Hi, several labs and integrators keep asking us for the same thing: a mobile robot base on four mecanum wheels that creeps sideways up to a bench with a load on top. I'd like us to make about 100 a year. It carries 250 kg on a flat top no higher than 800 mm, with the load's centre up to 200 mm above that. It should do 1.5 m/s on smooth indoor floors with the odd bad joint, and pull away at 0.5 m/s² on a 5 % ramp. The data sheet will say 48 V and 2 kW of drive power.

It has to pass doors 900 wide and 2,000 high, fit a lift 1,100 deep, and weigh under 150 kg empty, because customers unload it with a small hoist. People walk around it, so it must stop for anyone in its way on any side, with a stop button at each end. Feet and trolleys will knock it below the knee; reckon on 200 N. Customers want a camera looking forward from at least 1.5 m up. Many will add an arm later: four M8 on a 132 circle plus two 8 mm dowels on the same circle, and its controller, 451 x 168 x 150, goes inside. Our charging station touches two flat strips, 76 x 12, on the front, centred 187 and 209 above the floor. Battery swaps and blown fuses must be sorted without unloading the top.

This is a premium product, so reliability comes before price. But we are a sheet-metal and machining shop: no press tools or castings, and the tooling money stretches to one small mould.

# The design

## What the wheels have to carry and push

I rate the bare base at 118 kg. Mast, tall enclosure and wiring bring my estimate to about 133 kg, or 383 kg with the load. The sums below use 380 kg, which is within 1 %.

- Wheel load: 380 × 9.81 / 4 = 932 N. At a bad floor joint two wheels can carry everything: 1,864 N each.
- Ramp start: 380 × (0.49 + 0.5) = 376 N, or 12 Nm a wheel at 127 mm radius. Roller drag, taken as 2.5 % of weight, adds 3 Nm: 15 Nm.
- Tipping: with the load's centre 200 mm above the top and the base's at an estimated 330 mm, the whole centres near 700 mm. Half the 430 mm wheelbase gives 9.81 × 215 / 700 = 3.0 m/s². Controlled stops use 2 m/s², which takes 0.56 m from 1.5 m/s.

## Layout choices

| Question | Taken | Rejected, and why |
|---|---|---|
| Wheel contact | Rigid chassis | A rocking axle leaves a support triangle whose edge is 113 mm from the centre; it tips at 1.6 m/s², below the stopping rate |
| Drive position | Motor in the chassis, gearbox in a tube that reaches into the wheel | Two whole drives tail to tail need 444 mm; the wheels stand 427 mm apart |
| Battery exit | Sideways between the right wheels | Upwards means unloading; at the ends the motors block the way |
| Seeing people | Two 275° scanners on opposite corners | One in the middle of each end cannot look along the sides |
| Carrying the load | Tube frame | The rear wall's service opening leaves 25 mm of sheet each side |

The scanner axes sit at x 423, y 331 mm, so each looks along two sides, past the wheels' outer faces at 318 mm. Their guards set the footprint: 964 × 780 mm.

## A wheel made from folded plate

Twelve rollers stand at 45° on a 108 mm radius. Each reaches about 17° from its middle against a half step of 15°, so the next one lands before the last leaves. Two plates carry the rollers on tabs bent 45°, which needs only a laser, a brake and a drilling jig; machined lugs would mean 96 more milled pieces per robot.

The plates are S355, 4.76 mm thick, with a round gullet of 6 mm radius at each tooth root. The gullet is the weakest place. In 3.42 mm plate I estimate 230 MPa at rated load and thrust, and 340 MPa with the loaded robot on two wheels, too close to the yield of 355. At 4.76 mm these fall to 230 × 3.42 / 4.76 = 165 MPa and 340 × 3.42 / 4.76 = 244 MPa, or less. The added thickness lies on the outside, or the races would ride up the tabs' bends.

Rated torque pushes 37 / 0.127 = 291 N at the rim, or 412 N along a roller. A bronze washer takes that on a hardened race: 412 N / 181 mm² = 2.3 MPa. Needle bearings run on a hardened sleeve. One M6 screw clamps tabs, races and sleeve together, so turned lengths set the 0.5 mm end play, not the bent tabs.

## Torque from motor to floor

All four drives are alike: a 500 W, 1.6 Nm servo motor with a 0.8 Nm brake and an encoder, and a 25:1 planetary gearbox.

| Per wheel | Value |
|---|---|
| Needed on the ramp | 15 Nm |
| Continuous, 1.6 × 25 × 0.94 | 37 Nm |
| Gearbox rating | 40 Nm |
| Peak, limited by the servo drive | 64 Nm |

The gearbox carries torque only. Two 6205 bearings, 29 mm apart, sit either side of the wheel's middle plane. As each roller passes, the floor contact wanders up to 29 mm to either side of that plane. On two wheels the worst bearing sees 932 N from weight, 1,864 N from that wander and 37 Nm / 29 mm = 1,276 N from side thrust: 4.1 kN against a static rating near 7.8 kN. The axle tube, 88 mm outside and 72 inside, bends at the chassis wall with 1,864 N × 148 mm + 37 Nm = 313 Nm, or 8.5 MPa.

## From the top plate to the chassis

The load passes through lids and 28.6 mm square tube into four posts, 613 N each. The posts stand on cross channels 108 mm outside the chassis wall: 66 Nm on a channel-and-deck section of about 2.0 cm³ gives 33 MPa. A 7.94 mm plate under the lid takes the arm. The rearmost crossbeam lifts off with the rear lid, so the arm's controller is lowered in and slid forward on a shelf with 167 mm of headroom. The mast bolts to the left wall over a backing channel, which leaves the top free.

## Pieces and how we make them

| Pieces | Material | Process, and what it asks |
|---|---|---|
| Chassis, deck, scanner brackets | S235, 1.9 to 6.35 mm | Laser, brake, weld, powder; axle pads tapped after welding |
| Frame | S235 tube | Sawn; rails and beams drilled through a template after welding |
| Walls | DC01, 1.52 mm | Laser, brake, weld |
| Lids, nose covers, battery hatch; front and rear panels | 5052; 304 | Laser; the lids are folded |
| Wheel plates | S355 | Laser, fold, drill in a jig, zinc |
| Hub, axle tube, bearing housing | 6061 | Turned; mating seats cut in one chucking |
| Wheel shaft | 42CrMo4 | Turned, keyway broached, bearing seat ground |
| Roller core and tread | 6061; TPU | Turned with keying grooves; tread moulded over it |
| Roller axle | Hardened shafting | Faced, drilled through its soft core |
| Mast; its head and the stud covers | 6063; PA12 | Sawn profile; sintered |
| Charge block and strips | Acetal; copper | Milled; laser |
| Two circuit boards | FR4 | Etched and assembled |

The treads get the one mould: 48 × 100 = 4,800 a year. Their ends slope for draft, and the core's necks shut the cavity.

## Power, stopping and cables

Bought in: the 48 V, 30 Ah battery, motors, gearboxes, servo drives, scanners, safety controller, computer, cameras and converters. The drives draw about 42 A, before losses, behind a 50 A fuse. On the level, a loaded stop holds about ½ × 380 × 1.5² = 428 J; a 5 kJ resistor burns what the battery refuses.

Scanners and stop buttons feed the safety controller, which slows the drives, then opens their torque inputs and closes the brakes. No cable crosses a turning joint. Motor phase and encoder leads stay below the deck; brake, supply and bus leads rise through two lined slots. The mast camera's cable runs in the profile's slot under a strip.

## Building it and getting back in

1. Weld and coat the chassis, deck frame and enclosure.
2. Bolt in the four drives from outside, then the servo drives.
3. Fit the deck, scanners and electronics; lower the enclosure over them.
4. Build the wheels with their plates loose on the hub, clamp all rollers, then tighten the hub screws.
5. Fit wheels, panels, lids, mast and, last, the battery.

The 160 mm battery slides through the 176 mm gap between the wheels onto a connector on the far chassis wall. The rear panel carries no leads; behind it stand the main fuse and the blade fuses.

## Check against the brief

- Payload 250 kg: to be tested. Cross channels, axle tubes, wheel bearings and wheel plates hold it on paper, the plates with 244 MPa of 355 on two wheels. Their fatigue is open: 165 MPa at each turn exceeds the 125 MPa of EN 1993-1-9 for a laser-cut edge at 2 million cycles. I have to work out the stress in ordinary running, and strengthen the gullets if it stays above that; they still need a test run.
- Speed: met, 3,000 / 25 = 120 rpm gives 1.6 m/s against 1.5 m/s.
- Ramp: met, 15 Nm of 37.
- 48 V and 2 kW: met as the motors' rating, 4 × 500 W. With the converters' 5 A that is about 47 A of the 50 A fuse before losses; motors and servo drives would need 2,000 / (45 × 48) = 93 % efficiency. That isn't shown: their losses must be worked out, and the fuse and leads resized to suit, before release. Nor can an arm draw its full power at the same time.
- Door and lift: met, 780 wide, 964 long, about 1,780 high over the camera's cable loop.
- Top height: met, 694 mm over the screw heads.
- Mass under 150 kg: about 133 kg estimated, to be weighed. For the hoist there are four M8 eyes, rated 140 kg each straight up; the lid stands between them, so the slings need a spreader, which isn't in the model yet.
- Camera: met, 1,717 mm.
- Stop buttons: met, one at each end.
- Stopping for people: all sides are covered on paper; to be tested. A power loss at speed shuts the brakes at once. If they matched the motors' torque, that would be 3.3 m/s², enough to tip the highest load. So the motors have weaker brakes, of 0.8 Nm: 4 × 0.8 × 25 / 0.127 = 630 N stops the loaded robot at 1.7 m/s² and still holds it against the ramp's 186 N. That stop takes about 0.7 m, or 1.0 m down the ramp, where 630 − 186 = 444 N is left. Should the drives fail to slow for a person, the safety controller closes the brakes only after 0.9 s, or 1.35 m, which makes 2.35 m down the ramp. I set the scanner fields for full speed to reach 3 m, which leaves 0.65 m, or 0.4 s, for scanners and brakes to act. A light load set just as high comes closer to tipping: with 35 kg the robot stops at 630 / 168 = 3.75 m/s² and tips at about 9.81 × 215 / 450 = 4.7, so the brakes' highest torque must be checked with their maker. The motors may become a special order.
- 200 N knocks: square onto a corner the scanner guard holds: 200 N × 73.5 mm on an 86 × 3.04 mm section is 111 MPa of 235; other directions and the hangers to be tested.
- Arm and controller: both fit, once the middle top skin is off or drilled for the arm's screws; arm stiffness to be tested.
- Charge strips: heights met, at 187 and 209 mm. They lie 124 mm behind the front scanner guard; whether the station reaches that far is still to be asked.
- Battery and fuses without unloading: met.
- Tooling: met, one mould. Price: not costed. Reliability: open until the lives of treads, bearings and gearboxes are worked out for an agreed duty.

The rigid chassis is my main open point: on a bad joint a wheel can lose grip, and the robot then drifts off its path. The buyer has yet to tell us how high such a joint is; drift and shock at 1.5 m/s then need working out, and if either is too much, the wheels need springs.

design.py (build123d, millimetres) builds the pieces and their assembly, and ends with product, the parts list, where each made piece names the folder of its shop programs. Its other words: bodies: what moves as one, the first standing still; joins: how the copies of a body hold; joints: a tree, each at 0 in the pose drawn; couples: gears, screws, belts and cables; rolls: how it runs on the floor; order: each copy with the way it comes from, and how far; show: about six seconds of the product at work; along: threaded on before the wire is fixed; carries: the load of its use; yearly: how many are made in a year; spec: the ratings, loads, sizes and flows of such a product; drives: what moves each axis; tools: tool points with their payload; harnesses: wires and cables with their ends, holds and runs, cut to length. Part 1 of 4:

FILE: design.py
"""Mobile robot base on four mecanum wheels. The front faces -x, the mast stands on the left side, -y."""
from math import acos, atan2, cos, degrees, hypot, radians, sin, sqrt, tan

from build123d import *


# ---------------------------------------------------------------- sizes
THICK, T11, T12, T13, T14, T16, T20 = 4.76, 3.04, 2.66, 2.28, 1.9, 1.52, 0.91  # sheet gauges; their inside bend radius is one thickness
EDGE_BREAK = 0.3  # chamfer on the open cut edges of sheet too large to tumble; drawn square
SIDES = (-1, 1)
PITCH = {3: 0.5, 4: 0.7, 5: 0.8, 6: 1, 8: 1.25, 12: 1, 22: 1.5}
CLEAR = {3: 3.4, 4: 4.5, 5: 5.5, 6: 6.6, 8: 9}
CLINCH = {3: (4.2, 6.3, 1.5), 4: (5.4, 7.9, 2), 5: (6.4, 8.7, 2), 6: (8.7, 11, 4)}  # hole, body, height
NUT_M4, PANEL_NUT, LUG_T = (4, 7, 3.2), (22, 27, 4), 1  # thread, across flats, height; a ring terminal's thickness

# Wheel
WHEEL_R, WHEEL_W, WHEELBASE, TRACK = 127, 104.68, 430, 532
CORNERS = {"front left": (-1, -1, 48), "front right": (-1, 1, 10), "rear right": (1, 1, 0), "rear left": (1, -1, 7)}  # x side, y side, wheel angle
ROLLERS, ROLLER_ANGLE, ROLLER_R, ROLLER_END_R, ROLLER_L = 12, 45, 19, 12.8, 106
ROLLER_CIRCLE = WHEEL_R - ROLLER_R
CORE_L, CORE_D, CORE_END_D, CORE_BORE, CORE_CROWN, CORE_NECK = 108.4, 24, 20.5, 12.5, 30, 14
CORE_GROOVES, GROOVE_W, KNURL_Z = ((21, 20), (19.5, 31), (18.5, 47)), 3.15, (41, 46)  # diameter and start of the grooves that key each half of the tread
TAB_SPAN, TAB_HOLE = 110, 6.1
NEEDLE_D, NEEDLE_L, AXLE_D, AXLE_BORE = 14.288, 14.3, 9.525, 6.2  # sealed JTT-69 needle cups on 3/8 inch shafting
# The rated 412 N along a roller press its bronze washer on the hardened race with 2.3 MPa
THRUST_BORE, THRUST_D, THRUST_GRIP, RACE_D, THRUST_T = 9.7, 18.5, 0.08, 18, 1.5
# The roller screw clamps tab, race, axle, race and tab, so turned lengths alone set the end play: 0.5 +-0.2, less 0.12 as the axle shortens under 9 kN
END_PLAY, AXLE_L = 0.5, TAB_SPAN - 2 * THRUST_T
THRUST_Z = (AXLE_L - END_PLAY) / 2 - THRUST_T
NEEDLE_Z = THRUST_Z - 0.5 - NEEDLE_L
PLATE_T, PLATE_BEND = 4.76, 6.5
PLATE_INNER = WHEEL_W / 2 - PLATE_T
TAB_R, TAB_ROOT, GULLET_R, TOOTH_LAND = 7.5, 83, 6, 12  # a gullet sees at most 165 MPa under rated load and thrust, 244 with the loaded robot on two wheels
HUB_D, HUB_BORE, HUB_FLOOR, HUB_PCD, HUB_THREAD, FLANGE_PCD, SPIGOT_D = 146, 126, 6, 136, 13, 80, 40

# Drive: stations along the axle, from the middle of the robot
CHASSIS_Y = 147
ENCODER_Z, BRAKE_Z, MOTOR_Z, MOTOR_FACE, GEAR_FACE = 6, 28, 58, 134, 222
MOTOR_SQUARE, MOTOR_PILOT, MOTOR_PCD, MOTOR_FLANGE, MOTOR_SHAFT = 60, 50, 70, 8, 14  # 60 mm servo frame
GEAR_D, GEAR_PILOT, GEAR_PCD, GEAR_SHAFT, GEAR_RATIO, KEY_W, KEY_TOP = 60, 40, 52, 14, 25, 5, 9.3  # key to DIN 6885
TUBE_D, TUBE_BORE, TUBE_END, TUBE_WALL = 88, 64, 238, 8
TUBE_FLANGE_D, TUBE_FLANGE_T, TUBE_PCD, TUBE_SPIGOT, SPIGOT_L = 118, 10, 105, 82, 2.5
HOUSING_D, HOUSING_FLANGE, HOUSING_PCD, HOUSING_END, HOUSING_LIP = 66, 8, 77, 296.5, 45
BEARING_BORE, BEARING_D, BEARING_W, BEARING_Z, SPACER_L = 25, 52, 15, 243, 14  # 6205
BEARING_END = BEARING_Z + 2 * BEARING_W + SPACER_L
BORE_CLIP, SHAFT_CLIP = (55, 2, 2.15), (23.9, 1.2, 1.3)  # groove diameter, clip, groove width: DIN 472 and DIN 471
SHAFT_Z, SEAL_BORE, SEAL_W, FLANGE_D, FLANGE_T, RELIEF_D, RELIEF_Z = 230, 32, 7, 94, 8, 18, 270
HUB_Z = TRACK / 2 + PLATE_INNER - HUB_FLOOR
SLIP, GRIP, CUP_GRIP, LEAD_IN = 0.03, 0.012, 0.04, 0.5  # play of a spigot, interference of a ball bearing and of a needle cup, chamfer
HOUSING_FLOAT, QUILL_BORE = 0.15, 14.03  # the spindle centres itself on the gearbox's shaft, pasted in its F7 bore, before the housing is screwed tight

# Chassis
FLOOR_Z, CHIN_Z, NOSE_Z, DECK_Z = 66, 92, 253, 328
NOSE_X, RAMP_X, NECK_X, CHASSIS_FLANGE = 341, 303, 280, 30
INNER_Y, FLOOR_TOP, DECK_TOP = CHASSIS_Y - T11, FLOOR_Z + T14, DECK_Z + T13
BLOCK_Z, BLOCK, STRIP, STRIP_ZS, STUD_PITCH = 187, (94, 76, 14), (76, 12), (22, 0), 44
STRIP_POCKET, STRIP_SUNK, BLOCK_THREAD = (STRIP[0] + 0.5, STRIP[1] + 0.5, 2.2), 2, 9.5
NAME_Z, NAME_PLATE = 122, (120, 24)
BATTERY, BATTERY_Z, BATTERY_PLAY, PLUG_BAY = (160, 280, 215), 86, 1, (36, 75)
DRAWER_Z, DRAWER_NOSE = 256, (58, 26, 4)  # height and nose of the connector that the battery slides onto
BATTERY_Y, BAY_X, BAY_H = BATTERY[1] / 2 - INNER_Y, BATTERY[0] / 2 + BATTERY_PLAY, BATTERY[2] + 2 * BATTERY_PLAY
RUNNER_LEG, PAD_T, DOOR_W, DOOR_EAR_W, DOOR_EAR_Z, DOOR_TOP = 20, 15, 170, 214, 205, 311
AXLE_PAD_H, AXLE_PAD_T, AXLE_HOLE = 112, 6.35, TUBE_SPIGOT + 0.3
VENT, VENT_YS = (70, 6, 3), range(0, 121, 12)
TENON_W, TENON_L, TENON_Z, TENON_PLAY = 16, 2.5, 42, 0.2
BULKHEAD_H, BULKHEAD_WINDOW, BULKHEAD_OFFSET = 128, (220, 72, 20), 61
LEAD_HOLE, LEAD_X, LEAD_Z = 28, 225, 298

# Enclosure
LID_L, LID_W, LID_Z, RIM_H, SEAM_X = 722, 582, 690, 46, 105
LID_T, LID_GAP = T12, 1
LID_LIP = 16
WALL_X, WALL_Y, WALL_TOP = LID_L / 2 - LID_T - LID_GAP, LID_W / 2 - LID_T - LID_GAP, 662
WALL_RETURN, WALL_FOOT, END_FOOT_Y = 11, 17, 168
SKIN_X, SKIN_Y, GRID_X, GRID_Y, BEAM_X = 348, 278, (133, 233, 333), (51, 153, 255), 70
ARM_HOLE, HATCH, HATCH_Y = 50, (60, 30), -234
CHANNEL_X, CHANNEL_W, CHANNEL_TOP, CHANNEL_L, EYE_Y = 156, 40, 352, 676, 320
BOX, BOX_WALL, BOX_R, RAIL_L = 28.575, 2.1, 3, 690
FRAME_Y, FRAME_Z = GRID_Y[-1], LID_Z - LID_T - BOX / 2
BEAM_XS = (BEAM_X, GRID_X[1])
POST_L, BEAM_L = FRAME_Z - BOX / 2 - CHANNEL_TOP, 2 * FRAME_Y - BOX
LID_BEAM_L, BEAM_SEAT, SEAT_LEDGE = BEAM_L - 3, (50, 30), 11
ARM_PLATE, ARM_PLATE_T, RIVET_HOLE, RIVET_HEAD = (2 * BEAM_X - BOX, 190), 7.94, 7, 9
ARM_PCD, ARM_DOWEL = 132, 8  # base of a UR5 arm: four M8 and two dowels
SKIN_HOLE, LID_HOLE, RIM_SLOT = 6.6, 8, (5.5, 8.5, 2.75)  # wide enough for the scatter of the welded frame and walls
DECK_RIB_L, DECK_RIBS = 172, ((-227, -32), (-219, 32))
SHELF_Z, SHELF_L, SHELF_LIP, SHIM = 490, 460, 30, 1
POST_HOLES, RAIL_HOLES, BEAM_HOLES = [SHELF_Z + 20 - CHANNEL_TOP - POST_L / 2], [s * x for s in SIDES for x in (BEAM_X, *GRID_X)], [s * y for s in SIDES for y in GRID_Y[:2]]
TRAY, DECK_OPENING, CABLE_SLOT, SLOT_X = (264, 470), (244, 270), (64, 170), 226
TRAY_TOP = DECK_TOP + T11
PANEL_W, PANEL_H, PANEL_EDGE, LOWER_Z, UPPER_Z = 554, 112, 7, 415, 554
WINDOW_W, WINDOW_LAP = 524, 14.5
REAR_PANEL_H, REAR_Z, CONTROL_Z, SWITCH_Y, SWITCH_SUNK, KNOB_D = 204, 448, 578, -102, 27, 44
SWITCH_BRACKET_W, SWITCH_BRACKET_TOP, FUSE_WINDOW = 86, 450, (96, 50, 5)
FAN, FAN_T, FAN_PITCH, FAN_Y, GRILLE, GRILLE_T = 80, 25, 71.5, 210, 88, 14
CAMERA, CAMERA_PITCH, CAMERA_SLOT = (90, 25, 25), 45, (76, 15)
BUTTON_HOLE, SOCKET_HOLE, SOCKET_FLANGE, SOCKET_Y, ANTENNA_Y = 22.3, 24, (26, 31, 3.5), 136, 215  # IEC 60947-5-1 buttons, D-series sockets
BUTTON_KEY = (3.2, 24.1)  # the key notch of that standard: its width, and the size over hole and notch
LIGHT_Z, LIGHT_L, LIGHT_RAIL, LIGHT_WALL, LIGHT_TAIL, TAIL_HOLE = 623, 500, (17.462, 6.35), 1.5, 205, 12.5
DISC_D, DISC_T, DISCS = 42, 0.5, ((-22, 505), (23, 505), (23, 460))

# Scanners: x points away from the robot, z is measured from the floor
SCANNER_X, SCANNER_Y, SCANNER_R, SCANNER_BACK = 423, 331, 53, 64
HOOD_Z, BODY_Z, BASE_Z, SCANNER_TOP = 122, 181, 227, 277
GUARD_Z, CAP_Z, CAP_R, HANGER_W, HANGER_L, HANGER_Z = 111, 296, 59, 94, 190, 186
GUSSET, GUSSET_ARM, GUSSET_Y = 31, 22, 41

# Mast
MAST, MAST_X, MAST_Z, MAST_TOP, SPACER_T = 30, -265, 477, 1733, 17
MAST_Y = -(WALL_Y + THICK + SPACER_T + MAST / 2)
MAST_PLATE, MAST_PLATE_X, MAST_PLATE_Z, MAST_PLATE_PITCH = 144, -250, 540, 126
SPACER_H, SPACER_WINDOW, WINDOW_PITCH, MAST_BORE = 134, (26, 10, 5), 40, 6.8
BACKING_W, BACKING_LIP, BACKING_Z, BACKING_TOP = 160, 15, 338, 644
SPACER_Z = MAST_Z + SPACER_H / 2
T_SLOT = [(4.1, 15.5), (4.1, 12.8), (8.25, 12.8), (8.25, 10.2), (4.2, 6)]  # 8 mm slot of a 30 x 30 profile
HEAD_DEPTH, HEAD_WALL, HEAD_KEYS, HEAD_REACH, CAMERA_DROP = 22, 4, (46, 52), 71, 16

# Boards
POWER_BOARD, INTERFACE_BOARD, BOARD_T, STANDOFF_L = (160, 130), (200, 110), 1.6, 10
POWER_Y, POWER_Z, FUSE_PITCH, FUSE_ROW, POWER_STUD = 55, 416, 20, 14, (68, 14)
STUD_COVER, STUD_CELL, COVER_WALL = (32, 50, 22), 18, 2
BUS_PINS = [f"LOGIC24 GND CANH CANL STO1 STO2 HALT GND A{k} B{k}" for k in range(1, 5)]
LINK_PINS, CASE_PINS = "+24V +24V +12V +12V +12V GND GND GND GND GND DSENSE VSENSE CSENSE BSENSE SOUND NC", "CASE1 CASE2 CASE3 CASE4 CASE5 CASE6"
# Within reach of each other, only plugs that do the same job share a housing
POWER_HEADERS = {  # kind, x, y, the net of each pin
    **{ref: ("stud", sx * POWER_STUD[0], sy * POWER_STUD[1], net) for ref, sx, sy, net in (("J1", 1, 1, "+48V"), ("J2", 1, -1, "GND"), ("J3", -1, -1, "BUS"), ("J12", -1, 1, "+48V"))},
    **{f"J{4 + k}": ("XT60", column * FUSE_PITCH, -36, f"GND DRIVE{k + 1}") for k, column in enumerate((0, -1, 1, 2))},
    "J8": ("Micro-Fit", -47, 34, "IN24 +24V +24V GND GND GND"), "J9": ("Mini-Fit", -24, 34, "IN12 +12V +12V GND GND GND"),
    "J10": ("Mega-Fit", -30, 55, "DOCK GND"), "J13": ("Mega-Fit", 30, 55, "CABLE GND"), "J11": ("Micro-Fit", 60, 46, LINK_PINS),
    "J14": ("XT60 male", FUSE_PITCH, 36, "GND CHARGE"), "J15": ("Mega-Fit", -44, -36, "SOUND BLEED WATCH DUMP"), "J16": ("XT30", 2 * FUSE_PITCH, 33, "GND ARM48"),
}
INTERFACE_HEADERS = {
    **{ref: ("Micro-Fit", *header) for ref, header in {
        "J1": (26, 34, LINK_PINS), "J2": (-84, 12, BUS_PINS[0]), "J3": (-82, 29, BUS_PINS[1]), "J4": (82, 29, BUS_PINS[2]), "J5": (84, 12, BUS_PINS[3]),
        "J8": (-84, -6, "PC12 GND CANH CANL GND NET12 GND NC"), "J9": (-80, -26, "FAN24 FANS FAN24 FANS TEST1 LOOP1 TEST2 LOOP2 LED12 GND LIGHTS NC"),
        "J10": (86, -6, "COIL1 GND COIL2 GND TEST1 MIRROR"), "J11": (80, -26, "LOOP1 STOP1 LOOP2 STOP2 SAFE24 RESET LED12 GND LIGHTS TEST2 RELEASE AUX24 GND NC"),
        "J12": (-34, -42, "SAFE24 GND TEST1 TEST2 STOP1 STOP2 OSSD1 OSSD2 OSSD3 OSSD4 RESET MIRROR STO1 STO2 COIL1 COIL2 ARM1 ARM2 HALT READY"),
        "J16": (34, -42, f"OUT24 GND RELEASE CHOPPER A1 B1 A2 B2 A3 B3 A4 B4 CANH CANL {CASE_PINS} SINK LIFT"),
        "J13": (68, -44, "LED12 GND LIGHTS NC"), "J14": (-30, 33, "LED12 GND LIGHTS NC")}.items()},
    "J6": ("Nano-Fit", -78, 46, f"SAFE24 GND OSSD1 OSSD2 {CASE_PINS}"), "J7": ("Nano-Fit", 78, 46, f"SAFE24 GND OSSD3 OSSD4 {CASE_PINS}"),
    "J18": ("Mini-Fit", -54, 46, "LIFT SINK LIFT SINK CANH CANL GND NC"), "J19": ("Mini-Fit", 54, 46, "LIFT SINK LIFT SINK"), "J17": ("JST XH", -70, -44, "ARM1 ARM2 GND"),
}


# ---------------------------------------------------------------- places
def seat(point, out, across=None):
    """A place whose z axis points along out."""
    return Plane(point, x_dir=across, z_dir=out).location


def circle_of(count, diameter, z=0, start=0):
    return [Rot(0, 0, start + 360 * k / count) * Pos(diameter / 2, 0, z) for k in range(count)]


def grid(xs, ys, z=0):
    """Places at plus and minus each x and y."""
    both = lambda values: sorted({s * v for v in values for s in SIDES})
    return [Pos(x, y, z) for x in both(xs) for y in both(ys)]


def each(frames, places):
    return [frame * place for frame in frames for place in places]


def behind(places, depth):
    """The same axes on the far side of the work."""
    return [place * Pos(0, 0, -depth) * FLIP for place in places]


def on_end(side, z, stand=0):
    """On an end wall, seen from outside: x to the right, y up."""
    return seat((side * (WALL_X + stand), 0, z), (side, 0, 0), (0, side, 0))


def on_side(side, x, z, y=WALL_Y):
    return seat((x, side * y, z), (0, side, 0), (-side, 0, 0))


X, Y, Z = Vector(1, 0, 0), Vector(0, 1, 0), Vector(0, 0, 1)
FLIP, HERE = Rot(180, 0, 0), Location()
BOTH_ENDS = [HERE, Rot(0, 0, 180)]
DRIVES = [on_side(sy, sx * WHEELBASE / 2, WHEEL_R, 0) for sx, sy, _ in CORNERS.values()]
SHAFTS = [drive * Rot(0, 0, corner[2]) for drive, corner in zip(DRIVES, CORNERS.values())]
WHEELS = each(SHAFTS, [Pos(0, 0, TRACK / 2)])
HANDS = [sx * sy for sx, sy, _ in CORNERS.values()]
ROLLER_PLACES = [wheel * p * Rot(-ROLLER_ANGLE * hand, 0, 0) for wheel, hand in zip(WHEELS, HANDS) for p in circle_of(ROLLERS, 2 * ROLLER_CIRCLE)]
HUB_SCREWS = circle_of(ROLLERS, HUB_PCD, WHEEL_W / 2, 15)
WHEEL_SCREWS = circle_of(6, FLANGE_PCD, HUB_Z + HUB_FLOOR)
TUBE_SCREWS = circle_of(6, TUBE_PCD, CHASSIS_Y + TUBE_FLANGE_T)
HOUSING_SCREWS = circle_of(6, HOUSING_PCD, TUBE_END + HOUSING_FLANGE, 30)
GEAR_SCREWS = circle_of(4, GEAR_PCD, GEAR_FACE + TUBE_WALL, 45)
ACCESS_HOLES = circle_of(6, HOUSING_PCD, HUB_Z, 30)
CLAMP_SCREW = seat((10.5, 4, MOTOR_FACE + 20), (0, 1, 0))
MOTOR_SCREWS = behind(circle_of(4, MOTOR_PCD, MOTOR_FACE, 45), MOTOR_FLANGE)

COVERS = [seat((s * (NOSE_X + T14), 0, (CHIN_Z + NOSE_Z) / 2), (s, 0, 0), (0, s, 0)) for s in SIDES]
COVER_SCREWS = grid([134], [66])
BLOCK_AT = Pos(0, BLOCK_Z - (CHIN_Z + NOSE_Z) / 2)
BLOCK_SCREWS = behind([Pos(s * 39, y) for s in SIDES for y in (-29, 11)], T14)
STRIPS = [Pos(0, y, BLOCK[2] - STRIP_SUNK) for y in STRIP_ZS]
STUDS = grid([STUD_PITCH / 2], [0], T11)
BULKHEADS = [seat((sx * WHEELBASE / 2 + s * BULKHEAD_OFFSET, 0, FLOOR_TOP + BULKHEAD_H / 2), (1, 0, 0), (0, 1, 0)) for sx in SIDES for s in SIDES]
CHASSIS_SIDES, BAY = ("Chassis side-1", "Hatch side-1"), Pos(0, 0, BATTERY_Z + BAY_H / 2)
DOOR, DOOR_SCREWS = on_side(1, 0, 0, CHASSIS_Y + T11), [Pos(s * x, z) for x, z in ((60, 76.5), (97, 220), (97, 295)) for s in SIDES]
DECK_SCREWS = grid([60, 190], [CHASSIS_Y + 16], DECK_TOP) + each(BOTH_ENDS, [Pos(260, -CHASSIS_Y - 16, DECK_TOP)])
TRAY_NUTS = grid([125], [150, 226], TRAY_TOP)
WALL_SCREWS = behind(grid([80, 285], [WALL_Y - 10.5], DECK_Z) + grid([WALL_X - 10.5], [END_FOOT_Y], DECK_Z), 0)
EYES = grid([CHANNEL_X], [EYE_Y], CHANNEL_TOP)
SHELF_SCREWS = [seat((sx * CHANNEL_X, sy * (BEAM_L / 2 - SHIM - T14), SHELF_Z + 20), (0, -sy, 0)) for sy in SIDES for sx in SIDES]
RIM_SCREWS = [on_side(s, x, LID_Z - RIM_H + 8, LID_W / 2) for s in SIDES for x in (-312, -150, 150, 312)]
TOP_SCREWS = grid(GRID_X, GRID_Y, LID_Z + T16) + grid([BEAM_X], GRID_Y[1:], LID_Z + T16)
ON_FRAME = [p for p in TOP_SCREWS if abs(p.position.X) in BEAM_XS or abs(p.position.Y) == FRAME_Y]
FRAME_NUTS = each(ON_FRAME, [Pos(0, 0, -T16 - LID_T)]) + each(SHELF_SCREWS, [Pos(0, 0, -T14 - SHIM)])
LID_NUTS = behind(grid(GRID_X[::2], GRID_Y[:2], LID_Z), LID_T)
ARM_SCREWS, ARM_DOWELS = circle_of(4, ARM_PCD, 0, 45), circle_of(2, ARM_PCD, 0, 90)

LOWER_PANEL, UPPER_PANEL, REAR_PANEL = on_end(-1, LOWER_Z, T16), on_end(-1, UPPER_Z, T16), on_end(1, REAR_Z, T16)
PANEL_HOLES = {height: grid([k * (PANEL_W / 2 - PANEL_EDGE) / 5 for k in columns], [height / 2 - PANEL_EDGE]) for height, columns in ((PANEL_H, (1, 3, 5)), (REAR_PANEL_H, (3, 5)))}
PANEL_SCREWS = each([LOWER_PANEL, UPPER_PANEL], PANEL_HOLES[PANEL_H]) + each([REAR_PANEL], PANEL_HOLES[REAR_PANEL_H])
FANS, FAN_SCREWS = grid([FAN_Y], [0]), grid([FAN_PITCH / 2], [FAN_PITCH / 2])
SOCKETS, SOCKET_SCREWS = grid([SOCKET_Y], [0]), [Pos(-9.5, 12, 2), Pos(9.5, -12, 2)]
REAR_STOP, RESET_AT, RELEASE_AT, AUX_AT, CHARGE_AT = (on_end(1, CONTROL_Z) * Pos(y, 0) for y in (0, -65, -115, -165, 165))
SWITCH_AT, SWITCH_PEGS = on_end(1, LOWER_Z, -SWITCH_SUNK) * Pos(SWITCH_Y, 0), grid([20], [0])
SWITCH_NUTS = [Pos(SWITCH_AT.position.X + 14, SWITCH_Y + s * 30, DECK_TOP + T13) for s in SIDES]
FUSE_PANEL = on_end(1, POWER_Z, -SWITCH_SUNK) * Pos(POWER_Y, 0)
FUSE_PANEL_NUTS = [Pos(FUSE_PANEL.position.X + 14, POWER_Y + s * 65, DECK_TOP + T11) for s in SIDES]
END_LIGHTS, SIDE_LIGHTS = [on_end(s, LIGHT_Z) * Rot(0, 0, 90 + 90 * s) for s in SIDES], [on_side(s, 0, LIGHT_Z) for s in SIDES]
END_RAIL_L, SIDE_RAIL_L = LID_W - 8, LID_L - 8
END_RAIL_SCREWS, SIDE_RAIL_SCREWS = grid([END_RAIL_L / 2 - 16], [0], LIGHT_WALL), grid([SIDE_RAIL_L / 2 - 18], [0], LIGHT_WALL)
DOCK_CAMERA = on_end(-1, LOWER_Z, -T16 - 1 - CAMERA[2])
CAMERA_SCREWS = grid([CAMERA_PITCH / 2], [0])
BRACKET_NUTS = [Pos(DOCK_CAMERA.position.X + 16, s * 22, DECK_TOP + T14) for s in SIDES]

SCANNERS = each(BOTH_ENDS, [Pos(SCANNER_X, -SCANNER_Y) * Rot(0, 0, -45)])
SCANNER_SCREWS = [seat((-SCANNER_BACK - T11 - THICK, s * 28, z), (-1, 0, 0)) for s in SIDES for z in (195, 218)]
SCANNER_SOCKETS = [seat((-SCANNER_BACK - 12, y, z), (-1, 0, 0)) for y, z in ((-14, 268), (14, 250))]
HANGER_SCREWS = [Pos(-x, s * 18, DECK_Z - THICK) * FLIP for x in (138, 176) for s in SIDES]

MAST_FOOT = on_side(-1, MAST_PLATE_X, MAST_PLATE_Z, WALL_Y + THICK)
MAST_PLATE_SCREWS = grid([MAST_PLATE_PITCH / 2], [MAST_PLATE_PITCH / 2])
MAST_SCREWS = [on_side(1, MAST_X, SPACER_Z + (k - 1.5) * WINDOW_PITCH, -WALL_Y) for k in range(4)]
HEAD = Pos(MAST_X, MAST_Y, MAST_TOP)
HEAD_SCREWS = [seat((-10.1, 0, -HEAD_KEYS[0]), (-1, 0, 0)), seat((0, -10.1, -HEAD_KEYS[1]), (0, -1, 0))]
PINCH_SCREW = seat((20, -MAST / 2 - HEAD_WALL, -14), (0, -1, 0))
HEAD_CAMERA = seat((-HEAD_REACH, 0, -CAMERA_DROP), (-1, 0, 0), (0, -1, 0))

# Bought electrical units, each on a 2 mm foot with M4 holes: size of the case, holes, places
ROUTER_POST = (7.1, 25)  # hole and length of the standoffs that lift the router over a deck rib
UNITS = {
    "Servo drive": ((92, 72, 28), grid([53], [28], 2), each(DRIVES, [Pos(0, 105, INNER_Y) * Rot(0, 180, 0)])),
    "Computer": ((112, 112, 52), grid([63], [30], 2), [Pos(-266, -212, DECK_TOP)]),
    "Router": ((100, 56, 30), grid([57], [0], 2), [Pos(-268, 125, DECK_Z + ROUTER_POST[1])]),
    "Inertial unit": ((36, 36, 18), grid([25], [0], 2), [Pos(0, 0, TRAY_TOP)]),
    "Converter 24 V": ((90, 56, 26), grid([52], [0], 2), [Pos(-60, 205, TRAY_TOP)]),
    "Converter 12 V": ((90, 56, 26), grid([52], [0], 2), [Pos(60, 205, TRAY_TOP)]),
    "Contactor": ((44, 40, 52), grid([29], [0], 2), [Pos(x, 225, DECK_TOP) for x in (295, 220)]),
    "Main fuse": ((56, 26, 14), grid([35], [0], 2), [Pos(308, SWITCH_Y, SWITCH_BRACKET_TOP) * Rot(0, 0, 90)]),
    "Brake resistor": ((140, 40, 22), grid([77], [0], 2), [Pos(0, 135, TRAY_TOP)]),
    "Battery connector": ((72, 48, PLUG_BAY[0] - 2), grid([43], [0], 2), [seat((0, -INNER_Y, DRAWER_Z), Y, X)]),
    "Precharge resistor": ((50, 18, 17), grid([32], [0], 2), [Pos(295, 258, DECK_TOP)]),
}
UNIT_NUTS = {name: each(places, holes) for name, (_, holes, places) in UNITS.items()}
DECK_UNITS, TRAY_UNITS = ("Computer", "Contactor", "Precharge resistor"), ("Inertial unit", "Converter 24 V", "Converter 12 V", "Brake resistor")
SAFETY_L, DIN_L = 180, 216
DIN_RAIL, DIN_HOLES = Pos(0, -207, TRAY_TOP), grid([DIN_L / 2 - 8], [0], 1)
MOUNTS = {  # flush M4 studs, by the sheet that carries them: the seats of their nuts, and the depth from there to the stud's head
    **{side: [([p for p in UNIT_NUTS["Servo drive"] + UNIT_NUTS["Battery connector"] if p.position.Y * s > 0], 2 + T11)] for side, s in zip(CHASSIS_SIDES, SIDES)},
    "Electronics tray-1": [(each([DIN_RAIL], DIN_HOLES), 1 + T11), *[(UNIT_NUTS[name], 2 + T11) for name in TRAY_UNITS]],
    "Switch bracket-1": [(UNIT_NUTS["Main fuse"], 2 + T13)],
    "Deck-1": [(TRAY_NUTS, T11 + T13), (BRACKET_NUTS, T14 + T13), (SWITCH_NUTS, 2 * T13), (FUSE_PANEL_NUTS, T11 + T13), *[(UNIT_NUTS[name], 2 + T13) for name in DECK_UNITS]],
}
POWER_AT, INTERFACE_AT = FUSE_PANEL * Pos(0, 0, -STANDOFF_L) * Rot(0, 180, 0), Pos(0, -80, DECK_TOP + STANDOFF_L)
POWER_HOLES, INTERFACE_HOLES = (grid([0, l / 2 - 5], [w / 2 - 5], BOARD_T) for l, w in (POWER_BOARD, INTERFACE_BOARD))
BOARD_SCREWS = each([POWER_AT], POWER_HOLES) + each([INTERFACE_AT], INTERFACE_HOLES)
STUD_COVERS, STUD_COVER_HOLES = each(BOTH_ENDS, [Pos(POWER_STUD[0], 0, BOARD_T)]), [Pos(x, 0) for x in (-10, 7)]
POWER_MOUNTS = POWER_HOLES + each(STUD_COVERS, STUD_COVER_HOLES)

# Sockets of the bought units: plug, middle of the mouth, way out, way along the pins
PLUGS = {"Mega-Fit 2x1": (12.7, 7.3, 11), "Mega-Fit 2x2": (12.7, 13, 11), "Micro-Fit 2x1": (6.9, 6.9, 6), "Micro-Fit 2x2": (6.9, 6.9, 6), "Micro-Fit 2x3": (9.9, 6.9, 6), "Micro-Fit 2x4": (12.9, 6.9, 6),
         "Micro-Fit 2x5": (15.9, 6.9, 6), "XT60": (15.5, 8.2, 8), "Mini-Fit 2x3": (13.8, 9.6, 9), "RJ45": (13.5, 13, 13), "USB-A": (16, 8, 12), "USB-C": (12, 6.5, 6.5), "JST PH 3": (7.8, 4.5, 4.5),
         "pluggable 3.81 20": (77, 11, 6), "pluggable 3.81 22": (84.6, 11, 6), "SMA": (6.4, 6.4, 4)}
PORTS = {
    "Motor stator": {"phases": ("Mega-Fit 2x2", (0, 39, 72), Y, X)},
    "Motor brake": {"coil": ("Micro-Fit 2x1", (0, 37, 45), Y, X)},
    "Motor encoder": {"signals": ("Micro-Fit 2x4", (0, 37, 19), Y, X)},
    "Servo drive": {"phases": ("Mega-Fit 2x2", (0, -14, 32), Z, X), "encoder": ("Micro-Fit 2x4", (26, -14, 32), Z, X),
                    "supply": ("XT60", (-16, 20, 32), Z, X), "bus": ("Micro-Fit 2x5", (16, 20, 32), Z, X)},
    "Computer": {"power": ("Micro-Fit 2x1", (42, 58, 40), Y, X), "can": ("Micro-Fit 2x2", (22, 58, 40), Y, X), "imu": ("USB-A", (-2, 58, 40), Y, X),
                 "net": ("RJ45", (-22, 58, 20), Y, X), "dock": ("USB-A", (-44, 58, 20), Y, X), "mast": ("USB-A", (-34, 58, 42), Y, X)},
    "Router": {"power": ("Micro-Fit 2x1", (-40, -30, 20), -Y, X), "antenna": ("SMA", (-20, 18, 34), Z, X),
               **{name: ("RJ45", (x, -30, 20), -Y, X) for name, x in (("computer", -20), ("panel", 0), ("front", 20), ("rear", 38))}},
    "Inertial unit": {"usb": ("USB-C", (-19, 0, 12), -X, Y)},
    "Converter 24 V": {"power": ("Micro-Fit 2x3", (0, -18, 30), Z, X)},
    "Converter 12 V": {"power": ("Mini-Fit 2x3", (0, -18, 30), Z, X)},
    "Contactor": {"coil": ("Micro-Fit 2x2", (0, -23, 24), -Y, X)},
    "Safety controller": {"io": ("pluggable 3.81 20", (-44, 26, 48), Z, X), "motion": ("pluggable 3.81 22", (44, 26, 48), Z, X)},
    "Camera": {"usb": ("USB-C", (-CAMERA[0] / 2 - 0.5, 0, 9), -X, Z)},
    "USB socket": {"outside": ("USB-A", (0, 0, 3), Z, X), "inside": ("USB-A", (0, 0, -29), -Z, X)},
    "Network socket": {"outside": ("RJ45", (0, 0, 3), Z, X), "inside": ("RJ45", (0, 0, -29), -Z, X)},
    "Light strip": {"tail": ("JST PH 3", (LIGHT_TAIL, 0, -7), -Z, X)},
}


# ---------------------------------------------------------------- features, for use inside BuildPart
def block(x0, x1, y0, y1, z0, z1, mode=Mode.ADD):
    with Locations(((x0 + x1) / 2, (y0 + y1) / 2, (z0 + z1) / 2)):
        Box(abs(x1 - x0), abs(y1 - y0), abs(z1 - z0), mode=mode)


def rod(d, z0, z1, mode=Mode.ADD):
    with Locations((0, 0, (z0 + z1) / 2)):
        Cylinder(d / 2, abs(z1 - z0), mode=mode)


def holes(places, d, depth):
    with Locations(*places):
        Cylinder(d / 2, depth, align=(Align.CENTER, Align.CENTER, Align.MAX), mode=Mode.SUBTRACT)


def pad(length, width, r, z0, z1, mode=Mode.ADD, at=(HERE,)):
    """Rectangles with round corners, or slots, from z0 to z1 of each place."""
    for place in at:
        with BuildSketch(Plane(place).offset(z0), mode=Mode.PRIVATE) as outline:
            if 2 * r >= min(length, width):
                SlotOverall(max(length, width), min(length, width), rotation=90 * (width > length))
            else:
                RectangleRounded(length, width, r)
        extrude(outline.sketch, z1 - z0, mode=mode)


def polygon(plane, points):
    """A face through points (u, v), or (u, v, corner radius)."""
    with BuildSketch(plane, mode=Mode.PRIVATE) as outline:
        Polygon(*[p[:2] for p in points], align=None)
        for p in points:
            if len(p) == 3:
                fillet(outline.vertices().sort_by_distance((*p[:2], 0))[0], p[2])
    return outline.sketch


def prism(plane, points, height, mode=Mode.ADD):
    extrude(polygon(plane, points), height, dir=plane.z_dir, mode=mode)


def hexagon(flats, z0, z1, mode=Mode.ADD):
    prism(Plane.XY.offset(z0), [(p.position.X, p.position.Y) for p in circle_of(6, flats / cos(radians(30)))], z1 - z0, mode)


def chamfered(points):
    """A turned outline of (diameter, z) or (diameter, z, chamfer), with the chamfers worked in."""
    out = []
    for before, p, after in zip(points[-1:] + points, points, points[1:] + points[:1]):
        for other in (before, after) if len(p) == 3 else ():
            share = p[2] / hypot((other[0] - p[0]) / 2, other[1] - p[1])
            out.append((p[0] + (other[0] - p[0]) * share, p[1] + (other[1] - p[1]) * share))
        out += [p] * (len(p) == 2)
    return out


def turned(points, mode=Mode.ADD):
    revolve(polygon(Plane.XZ, [(d / 2, z) for d, z in chamfered(points)]), Axis.Z, mode=mode)


def setback(t, angle=90):
    """From the outside corner of a bend to where its radius starts."""
    return 2 * t * tan(radians(abs(angle) / 2))


def bend(wall, at, heading, width, t, angle=90, radius=None):
    """A bend on the sheet that lies on the plane wall. Gives the plane of the flange, with x running on from the bend."""
    start, radius = wall.location * Pos(*at) * Rot(0, 0, heading), radius or t
    pivot = Pos(0, 0, t + radius if angle > 0 else -radius)
    hinge = Plane(start * pivot)
    section = polygon(Plane(start * Plane.YZ.location), [(-width / 2, 0), (width / 2, 0), (width / 2, t), (-width / 2, t)])
    revolve(section, Axis(hinge.origin, hinge.y_dir * (-1 if angle > 0 else 1)), abs(angle))
    return Plane(start * pivot * Rot(0, -angle, 0) * pivot.inverse())


def flange(wall, at, heading, width, length, t, angle=90, r=0):
    """A bend and the flat that follows it."""
    leaf, corner = bend(wall, at, heading, width, t, angle), (r,) * (r > 0)
    prism(leaf, [(0, -width / 2), (length, -width / 2, *corner), (length, width / 2, *corner), (0, width / 2)], t)
    return leaf


def stud_holes(sheet):
    for seats, depth in MOUNTS[sheet]:
        holes(seats, 4, depth)


def keyed_holes(places, depth):
    """Holes for 22 mm operators, with the notch that keeps them from turning."""
    wide, over = BUTTON_KEY
    holes(places, BUTTON_HOLE, depth)
    with Locations(*places):
        block(-wide / 2, wide / 2, 0, over - BUTTON_HOLE / 2, -depth, 0, CUT)


def sockets(unit):
    for plug, at, out, row in PORTS[unit].values():
        wide, high, deep = PLUGS[plug]
        with Locations(seat(at, out, row)):
            block(-wide / 2 - 1, wide / 2 + 1, -high / 2 - 1, high / 2 + 1, -deep - 3, 0)
            block(-wide / 2 - 0.1, wide / 2 + 0.1, -high / 2 - 0.1, high / 2 + 0.1, -deep, 0, CUT)
            block(2 - wide / 2, wide / 2 - 2, -0.6, 0.6, -deep, -1)  # contacts


CUT = Mode.SUBTRACT

# ---------------------------------------------------------------- wheel
HUB_OUTLINE = [(SPIGOT_D, PLATE_INNER, LEAD_IN), (HUB_D, PLATE_INNER, LEAD_IN), (HUB_D, -PLATE_INNER, LEAD_IN), (HUB_BORE, -PLATE_INNER, LEAD_IN),
               (HUB_BORE, PLATE_INNER - HUB_FLOOR, 3), (SPIGOT_D, PLATE_INNER - HUB_FLOOR, LEAD_IN)]
CORE_HALF = [(CORE_D, CORE_CROWN / 2), (CORE_END_D, CORE_L / 2 - CORE_NECK), (CORE_END_D, CORE_L / 2), (THRUST_D - THRUST_GRIP, CORE_L / 2, 0.3),
             (THRUST_D - THRUST_GRIP, THRUST_Z), (NEEDLE_D - CUP_GRIP, THRUST_Z, 0.3), (NEEDLE_D - CUP_GRIP, NEEDLE_Z), (CORE_BORE, NEEDLE_Z)]
CORE_OUTLINE = CORE_HALF + [(p[0], -p[1], *p[2:]) for p in reversed(CORE_HALF)]


def wheel_plate(hand, outer):
    """Twelve teeth, each with a tab square to a roller's axle and a round gullet at its root; hand 1 is right, -1 left."""
    slant, step = radians(ROLLER_ANGLE), 360 / ROLLERS
    corner = (TAB_SPAN / 2 - PLATE_INNER * cos(slant)) / sin(slant)
    start = corner - PLATE_BEND * tan(slant / 2)
    reach = (PLATE_INNER - TAB_SPAN / 2 * cos(slant)) / sin(slant) - PLATE_BEND * tan(slant / 2)
    tip = ROLLER_CIRCLE + TAB_R
    gullet, shoulder = Vector(TAB_ROOT - GULLET_R, start - 1), Vector(tip, start - TOOTH_LAND).rotate(Axis.Z, step)
    flank = shoulder - gullet
    run_out = gullet + Vector(GULLET_R, 0).rotate(Axis.Z, degrees(atan2(flank.Y, flank.X) + acos(GULLET_R / flank.length)))
    tooth = [(tip, start - TOOTH_LAND), (tip, start), (TAB_ROOT, start), (TAB_ROOT, gullet.Y), gullet - Y * GULLET_R, run_out, shoulder]
    half = (tip - TAB_ROOT) / 2
    eye = Vector(reach, half - TAB_R)
    back = eye - Vector(1, -half)
    touch = eye + Vector(0, -TAB_R).rotate(Axis.Z, degrees(atan2(back.Y, back.X) - atan2(TAB_R, sqrt(back.length**2 - TAB_R**2))))
    handed = lambda x, y: (x, -hand * y)
    with BuildPart() as plate:
        with BuildSketch(Plane.XY.offset(PLATE_INNER)) as star:
            with BuildLine():
                for k in range(ROLLERS):
                    rim = [(p.X, hand * p.Y) for p in (Vector(point).rotate(Axis.Z, step * k) for point in tooth)]
                    Polyline(*rim[:4])
                    ThreePointArc(*rim[3:6])
                    Line(*rim[5:])
            make_face()
        extrude(star.sketch, PLATE_T, dir=Z)
        for k in range(ROLLERS):
            leaf = bend(Plane(Pos(0, 0, PLATE_INNER) * Rot(0, 0, step * k)), (tip - half, hand * start), 90 * hand, 2 * half, PLATE_T, -ROLLER_ANGLE, PLATE_BEND)
            with BuildSketch(leaf) as tab:
                with BuildLine():
                    Polyline(handed(reach, half), handed(0, half), handed(0, -half), handed(1, -half), handed(touch.X, touch.Y))
                    ThreePointArc(handed(touch.X, touch.Y), handed(reach + TAB_R * cos(slant), eye.Y + TAB_R * sin(slant)), handed(reach, half))
                make_face()
                with Locations(handed(eye.X, eye.Y)):
                    Circle(TAB_HOLE / 2, mode=CUT)
            extrude(tab.sketch, PLATE_T, dir=leaf.z_dir)
        holes(HUB_SCREWS, 5.3, PLATE_T)
        if outer:
            holes(circle_of(6, FLANGE_PCD, WHEEL_W / 2), 11.5, PLATE_T)
        else:
            rod(HUB_BORE - 6, PLATE_INNER, WHEEL_W / 2, CUT)
    return plate.part


def make_outer_plate_right():
    return wheel_plate(1, True)


def make_outer_plate_left():
    return wheel_plate(-1, True)


def make_inner_plate_right():
    return wheel_plate(1, False)


def make_inner_plate_left():
    return wheel_plate(-1, False)


def make_wheel_hub():
    with BuildPart() as hub:
        turned(HUB_OUTLINE)
        holes(each([HERE, FLIP], HUB_SCREWS), 5, PLATE_T + HUB_THREAD)
        holes(circle_of(6, FLANGE_PCD, PLATE_INNER), CLEAR[6], HUB_FLOOR)
    return hub.part


def core_grooves(mode):
    for d, z in CORE_GROOVES:
        for s in SIDES:
            turned([(d, s * z), (CORE_D, s * z), (CORE_D, s * (z + GROOVE_W)), (d, s * (z + GROOVE_W))], mode)


def make_roller_core():  # grooved, knurled, tumbled and primed for its tread; a recess at each end holds and shields the thrust washers
    with BuildPart() as core:
        turned(CORE_OUTLINE)
        core_grooves(CUT)
    return core.part


def roller_barrel():
    """The crown that lets twelve rollers roll as one circle; the ends slope for draft."""
    end = ROLLER_L / 2
    with BuildPart() as barrel:
        with BuildSketch(Plane.XZ):
            with BuildLine():
                ThreePointArc((ROLLER_END_R, 2 - end), (ROLLER_R, 0), (ROLLER_END_R, end - 2))
                Polyline((ROLLER_END_R, end - 2), (ROLLER_END_R - 1.5, end - 0.5), (CORE_END_D / 2, end), (0, end), (0, -end),
                         (CORE_END_D / 2, -end), (ROLLER_END_R - 1.5, 0.5 - end), (ROLLER_END_R, 2 - end))
            make_face()
        revolve(axis=Axis.Z)
    return barrel.part


def make_roller_tread():
    barrel = roller_barrel()
    with BuildPart() as tread:
        add(barrel)
        turned([*CORE_HALF[:3], (0, CORE_L / 2), (0, -CORE_L / 2), *[(d, -z) for d, z in reversed(CORE_HALF[:3])]], CUT)
        core_grooves(Mode.ADD)
    return tread.part


def make_roller_axle():  # a hardened sleeve that holds the tabs apart; the needles run straight on it
    with BuildPart() as axle:
        turned([(AXLE_BORE, AXLE_L / 2), (AXLE_D, AXLE_L / 2, 0.3), (AXLE_D, -AXLE_L / 2, 0.3), (AXLE_BORE, -AXLE_L / 2)])
    return axle.part


# ---------------------------------------------------------------- drive
TUBE_OUTLINE = [(TUBE_BORE, TUBE_END, LEAD_IN), (TUBE_D, TUBE_END, LEAD_IN), (TUBE_D, CHASSIS_Y + TUBE_FLANGE_T, 1), (TUBE_FLANGE_D, CHASSIS_Y + TUBE_FLANGE_T, LEAD_IN),
                (TUBE_FLANGE_D, CHASSIS_Y, LEAD_IN), (TUBE_SPIGOT, CHASSIS_Y), (TUBE_SPIGOT, CHASSIS_Y - SPIGOT_L, LEAD_IN), (TUBE_BORE + 8, CHASSIS_Y - SPIGOT_L, LEAD_IN),
                (TUBE_BORE + 8, GEAR_FACE - 14), (TUBE_BORE, GEAR_FACE - 8), (TUBE_BORE, GEAR_FACE), (GEAR_PILOT, GEAR_FACE, LEAD_IN), (GEAR_PILOT, GEAR_FACE + TUBE_WALL),
                (TUBE_BORE, GEAR_FACE + TUBE_WALL)]
HOUSING_OUTLINE = [(BEARING_D, HOUSING_END, LEAD_IN), (HOUSING_D, HOUSING_END, LEAD_IN), (HOUSING_D, TUBE_END + HOUSING_FLANGE, 1), (TUBE_D, TUBE_END + HOUSING_FLANGE, LEAD_IN),
                   (TUBE_D, TUBE_END, LEAD_IN), (TUBE_BORE - HOUSING_FLOAT, TUBE_END), (TUBE_BORE - HOUSING_FLOAT, TUBE_END - SPIGOT_L, LEAD_IN), (HOUSING_LIP, TUBE_END - SPIGOT_L, LEAD_IN),
                   (HOUSING_LIP, BEARING_Z), (BEARING_D, BEARING_Z)]
SHAFT_OUTLINE = [(RELIEF_D, HUB_Z + 4), (SPIGOT_D - SLIP, HUB_Z + 4, LEAD_IN), (SPIGOT_D - SLIP, HUB_Z), (FLANGE_D, HUB_Z, LEAD_IN), (FLANGE_D, HUB_Z - FLANGE_T, LEAD_IN),
                 (SEAL_BORE, HUB_Z - FLANGE_T, 1.5), (SEAL_BORE, BEARING_END, 1), (BEARING_BORE + GRIP, BEARING_END), (BEARING_BORE + GRIP, SHAFT_Z, 1),
                 (QUILL_BORE, SHAFT_Z, LEAD_IN), (QUILL_BORE, RELIEF_Z), (RELIEF_D, RELIEF_Z)]
SPACERS = {"inner": (BEARING_BORE + 0.2, 31), "outer": (46, BEARING_D - 0.2)}


def make_axle_tube():
    with BuildPart() as tube:
        turned(TUBE_OUTLINE)
        holes(TUBE_SCREWS, CLEAR[6], TUBE_FLANGE_T)
        holes(GEAR_SCREWS, CLEAR[5], TUBE_WALL)
        holes(HOUSING_SCREWS, 5, HOUSING_FLANGE + 10)
    return tube.part


def make_bearing_housing():
    with BuildPart() as housing:
        turned(HOUSING_OUTLINE)
        rod(BORE_CLIP[0], BEARING_END, BEARING_END + BORE_CLIP[2], CUT)
        holes(HOUSING_SCREWS, CLEAR[5], HOUSING_FLANGE)
    return housing.part


def make_wheel_shaft():
    groove, _, width = SHAFT_CLIP
    with BuildPart() as shaft:
        turned(SHAFT_OUTLINE)
        turned([(groove, BEARING_Z), (SEAL_BORE, BEARING_Z), (SEAL_BORE, BEARING_Z - width), (groove, BEARING_Z - width)], CUT)
        block(0, KEY_TOP, -KEY_W / 2, KEY_W / 2, SHAFT_Z, HUB_Z + 4, CUT)
        holes(WHEEL_SCREWS, 6, HUB_FLOOR + FLANGE_T)
        holes(ACCESS_HOLES, CLEAR[8], FLANGE_T)
    return shaft.part


def ring(bore, outside, width, edge=0):
    corner = (edge,) * (edge > 0)
    with BuildPart() as part:
        turned([(bore, 0, *corner), (outside, 0, *corner), (outside, width, *corner), (bore, width, *corner)])
    return part.part


def make_inner_spacer():
    return ring(*SPACERS["inner"], SPACER_L, 0.3)


def make_outer_spacer():
    return ring(*SPACERS["outer"], SPACER_L, 0.3)

# ---------------------------------------------------------------- chassis
def chassis_side(hatch):
    wall, top = Plane.XZ.offset(INNER_Y), DECK_Z - setback(T11)
    half = [(RAMP_X, FLOOR_Z), (NOSE_X, CHIN_Z), (NOSE_X, NOSE_Z, 2 * T14), (NECK_X, NOSE_Z, T14), (NECK_X, top)]
    with BuildPart() as side:
        prism(wall, half + [(-p[0], *p[1:]) for p in reversed(half)], T11)
        flange(wall, (0, top), 90, 2 * NECK_X, CHASSIS_FLANGE - T11, T11, r=4)
        for axle in (DRIVES[0], DRIVES[3]):
            holes([axle * Pos(0, 0, CHASSIS_Y)], AXLE_HOLE, T11)
            holes(each([axle], TUBE_SCREWS), CLEAR[6], TUBE_FLANGE_T + T11)
        stud_holes("Chassis side-1")
        holes(DECK_SCREWS, CLEAR[8], T13 + T11)
        holes([on_side(-1, LEAD_X, LEAD_Z, CHASSIS_Y)], LEAD_HOLE, T11)
        with Locations(*each(BULKHEADS, grid([INNER_Y], [TENON_Z]))):  # slots for the bulkheads, welded shut and ground flush
            Box(2 * T11, TENON_W + TENON_PLAY, T13 + TENON_PLAY, mode=CUT)
        if hatch:
            pad(2 * BAY_X, BAY_H, T14, -T11, 0, CUT, [on_side(-1, 0, BAY.position.Z, CHASSIS_Y)])
            holes(each([BOTH_ENDS[1] * DOOR], DOOR_SCREWS), CLINCH[5][0], 2 * T11)
    return side.part


def make_chassis_side():
    return chassis_side(False)


def make_hatch_side():  # the battery slides out through it, between the right wheels
    return chassis_side(True)


def make_chassis_floor():
    slope = degrees(atan2(CHIN_Z - FLOOR_Z, NOSE_X - RAMP_X))
    flat, ramp = RAMP_X - setback(T14, slope), hypot(NOSE_X - RAMP_X, CHIN_Z - FLOOR_Z) - T14 * cos(radians(slope)) - setback(T14, slope)
    with BuildPart() as floor:
        block(-flat, flat, -INNER_Y, INNER_Y, FLOOR_Z, FLOOR_TOP)
        for s in SIDES:
            flange(Plane.XY.offset(FLOOR_Z), (s * flat, 0), 90 - 90 * s, 2 * INNER_Y, ramp, T14, slope)
        pad(*VENT, FLOOR_Z, FLOOR_TOP, CUT, grid([WHEELBASE / 2], VENT_YS))  # the fans' air leaves past the servo drives and motors
    return floor.part


def make_chassis_nose():
    face, turn = Plane((NOSE_X, 0, 0), x_dir=Z, z_dir=-X), setback(T14)
    with BuildPart() as nose:
        block(NOSE_X - T14, NOSE_X, -INNER_Y, INNER_Y, CHIN_Z, NOSE_Z - turn)
        top = flange(face, (NOSE_Z - turn, 0), 0, 2 * INNER_Y, NOSE_X - NECK_X - turn - T14, T14)
        flange(top, (NOSE_X - NECK_X - turn - T14, 0), 0, 2 * INNER_Y, DECK_Z - 0.5 - NOSE_Z - T14, T14, -90)
        pad(248, 116, 10, -2 * T14, 0, CUT, [COVERS[1]])  # hand hole to the motor plugs
        holes(each([COVERS[1]], COVER_SCREWS), CLINCH[4][0], 2 * T14)
    return nose.part


def make_chassis_bulkhead():  # one each side of an axle takes the wheels' overhang
    with BuildPart() as bulkhead:
        block(-INNER_Y, INNER_Y, -BULKHEAD_H / 2, BULKHEAD_H / 2, -T13 / 2, T13 / 2)
        with Locations(*grid([INNER_Y], [TENON_Z])):
            Box(2 * TENON_L, TENON_W, T13)
        pad(*BULKHEAD_WINDOW, -T13, T13, CUT)
    return bulkhead.part


def make_axle_pad():  # welded between two bulkheads, on the jig's bar through both sides, and tapped afterwards
    with BuildPart() as plate:
        block(T13 / 2 - BULKHEAD_OFFSET, BULKHEAD_OFFSET - T13 / 2, -AXLE_PAD_H / 2, AXLE_PAD_H / 2, INNER_Y - AXLE_PAD_T, INNER_Y)
        rod(AXLE_HOLE, INNER_Y - AXLE_PAD_T, INNER_Y, CUT)
        holes(TUBE_SCREWS, 6, TUBE_FLANGE_T + T11 + AXLE_PAD_T)
    return plate.part


def nose_cover(front):
    with BuildPart() as cover:
        pad(2 * CHASSIS_Y, NOSE_Z - CHIN_Z, 6, -T14, 0)
        holes(COVER_SCREWS, CLEAR[4], T14)
        if front:
            holes(each([BLOCK_AT], BLOCK_SCREWS), CLEAR[4], T14)
            pad(64, 62, 6, -T14, 0, CUT, [BLOCK_AT * Pos(0, 3)])  # clears the live studs
    return cover.part


def make_front_cover():
    return nose_cover(True)


def make_rear_cover():
    return nose_cover(False)


def make_contact_block():
    with BuildPart() as body:
        pad(*BLOCK[:2], 4, 0, BLOCK[2])
        pad(*STRIP_POCKET, 0, STRIP_SUNK, CUT, STRIPS)
        holes(each(STRIPS, STUDS), CLEAR[4], 2 * BLOCK[2])
        holes(BLOCK_SCREWS, 4, T14 + BLOCK_THREAD)
    return body.part


def make_contact_strip():
    with BuildPart() as strip:
        pad(*STRIP, 2, 0, T11)
        holes(STUDS, 4, T11)
    return strip.part


def make_name_plate():
    with BuildPart() as plate:
        pad(*NAME_PLATE, 10, 0, T20)
    return plate.part


def make_battery_runner():  # an angle from side to side along each long edge of the battery
    with BuildPart() as runner:
        block(-RUNNER_LEG, -T14, -INNER_Y, INNER_Y, -T14, 0)
        flange(Plane.XY.offset(-T14), (-T14, 0), 0, 2 * INNER_Y, RUNNER_LEG - T14, T14)
    return runner.part


def make_battery_hatch():  # narrow below, to pass between the wheels
    half = [(DOOR_W / 2, FLOOR_Z + 2, 5), (DOOR_W / 2, DOOR_EAR_Z - 30), (DOOR_EAR_W / 2, DOOR_EAR_Z), (DOOR_EAR_W / 2, DOOR_TOP, 5)]
    with BuildPart() as hatch:
        prism(Plane.XY.offset(-T11), half + [(-p[0], *p[1:]) for p in reversed(half)], T11)
        holes(DOOR_SCREWS, CLEAR[5], T11)
    return hatch.part


# ---------------------------------------------------------------- deck and frame
def make_deck():
    with BuildPart() as deck:
        pad(2 * WALL_X, 2 * WALL_Y, 2 * T16, DECK_Z, DECK_TOP)
        pad(*DECK_OPENING, 6, DECK_Z, DECK_TOP, CUT)
        pad(*CABLE_SLOT, 20, DECK_Z, DECK_TOP, CUT, grid([SLOT_X], [0]))
        holes(DECK_SCREWS, CLEAR[8], T13)
        holes(WALL_SCREWS, CLEAR[4] + 1, T13)
        holes(UNIT_NUTS["Router"], ROUTER_POST[0], 2 + ROUTER_POST[1])
        holes(each(SCANNERS, HANGER_SCREWS), CLINCH[6][0], THICK + T13)
        stud_holes("Deck-1")
    return deck.part


def make_deck_rib():  # two lead a load on each scanner from the deck's corner to the chassis
    half, high = DECK_RIB_L / 2, CHANNEL_TOP - DECK_TOP
    with BuildPart() as rib:
        prism(Plane.XZ.offset(-THICK / 2), [(-half, 0), (half, 0), (half, high, 8), (-half, high, 8)], THICK)
    return rib.part


def make_cross_channel():
    flat = CHANNEL_W / 2 - setback(T12)
    with BuildPart() as channel:
        block(-flat, flat, -CHANNEL_L / 2, CHANNEL_L / 2, -T12, 0)
        for s in SIDES:
            flange(Plane.XY.offset(-T12), (s * flat, 0), 90 - 90 * s, CHANNEL_L, CHANNEL_TOP - DECK_TOP - setback(T12), T12, -90, 8)
        holes(grid([0], [EYE_Y]), CLEAR[8], T12)
    return channel.part


def square_tube(length, nuts):
    """Frame tube along x, with countersunk holes for rivet nuts in its upper wall"""
    with BuildPart() as tube:
        pad(BOX, BOX, BOX_R, -length / 2, length / 2, at=[Plane.YZ.location])
        pad(BOX - 2 * BOX_WALL, BOX - 2 * BOX_WALL, BOX_R - BOX_WALL, -length / 2, length / 2, CUT, [Plane.YZ.location])
        with Locations(*[Pos(x, 0, BOX / 2) for x in nuts]):
            CounterSinkHole(RIVET_HOLE / 2, RIVET_HEAD / 2, 2 * BOX_WALL, 90)
    return tube.part


def make_frame_post():
    return square_tube(POST_L, POST_HOLES)


def make_frame_rail():
    return square_tube(RAIL_L, RAIL_HOLES)


def make_frame_beam():
    return square_tube(BEAM_L, BEAM_HOLES)


def make_lid_beam():  # lifts off with the rear lid, which opens 250 x 459 above the shelf
    return square_tube(LID_BEAM_L, BEAM_HOLES)


def make_beam_seat():  # welded under a rail, it carries an end of the lid beam
    with BuildPart() as plate:
        pad(*BEAM_SEAT, 4, -THICK, 0)
    return plate.part


def make_arm_plate():  # an arm is screwed to it through the lid; without one, the middle skin covers the holes
    with BuildPart() as plate:
        Box(*ARM_PLATE, ARM_PLATE_T, align=(Align.CENTER, Align.CENTER, Align.MAX))
        holes([HERE], ARM_HOLE + 6, ARM_PLATE_T)
        holes(ARM_SCREWS, 8, ARM_PLATE_T)
        holes(ARM_DOWELS, ARM_DOWEL, ARM_PLATE_T)
    return plate.part


def make_shelf():  # an arm's controller, to 451 x 168 x 150, is lowered in at the rear lid, slid under the beams and strapped through the slots
    half = BEAM_L / 2 - SHIM - setback(T14)
    with BuildPart() as shelf:
        block(-SHELF_L / 2, SHELF_L / 2, -half, half, SHELF_Z, SHELF_Z + T14)
        for s in SIDES:
            flange(Plane.XY.offset(SHELF_Z), (0, s * half), 90 * s, SHELF_L, SHELF_LIP - setback(T14), T14, r=5)
        pad(24, 150, 12, 0, T14, CUT, grid([0, 80, 160], [105], SHELF_Z))
        holes(SHELF_SCREWS, CLEAR[5], T14)
    return shelf.part


def make_electronics_tray():  # covers the deck's opening
    with BuildPart() as tray:
        pad(*TRAY, 6, DECK_TOP, TRAY_TOP)
        holes(TRAY_NUTS, CLEAR[4] + 0.5, T11)
        holes([p * Pos(0, 0, T11) for p in DECK_SCREWS], 18, T11)
        holes(each([INTERFACE_AT], INTERFACE_HOLES), CLINCH[3][0], STANDOFF_L + BOARD_T)
        stud_holes("Electronics tray-1")
    return tray.part


def make_camera_bracket():
    face, drop = Plane(DOCK_CAMERA).offset(-T14), LOWER_Z - DECK_TOP - setback(T14)
    with BuildPart() as bracket:
        prism(face, [(-32, -drop), (32, -drop), (32, 12, 4), (-32, 12, 4)], T14)
        flange(face, (0, -drop), -90, 64, 20, T14, -90, 4)
        holes(each([DOCK_CAMERA], CAMERA_SCREWS), CLEAR[3], T14)
        holes(BRACKET_NUTS, CLEAR[4], T14)
    return bracket.part


def make_switch_bracket():  # keeps the main switch on the deck when the rear panel comes off, and holds the main fuse up in the doorway
    face, half = Plane(SWITCH_AT).offset(-T13), SWITCH_BRACKET_W / 2
    drop, rise = LOWER_Z - DECK_TOP - setback(T13), SWITCH_BRACKET_TOP - LOWER_Z - setback(T13)
    with BuildPart() as bracket:
        prism(face, [(-half, -drop), (half, -drop), (half, rise), (-half, rise)], T13)
        flange(face, (0, -drop), -90, 2 * half, 19, T13, 90, 4)
        flange(face, (0, rise), 90, 2 * half, 32, T13, -90, 4)
        holes([SWITCH_AT], BUTTON_HOLE, T13)
        holes(each([SWITCH_AT], SWITCH_PEGS), 5.2, T13)
        holes(SWITCH_NUTS, CLEAR[4], T13)
        stud_holes("Switch bracket-1")
    return bracket.part
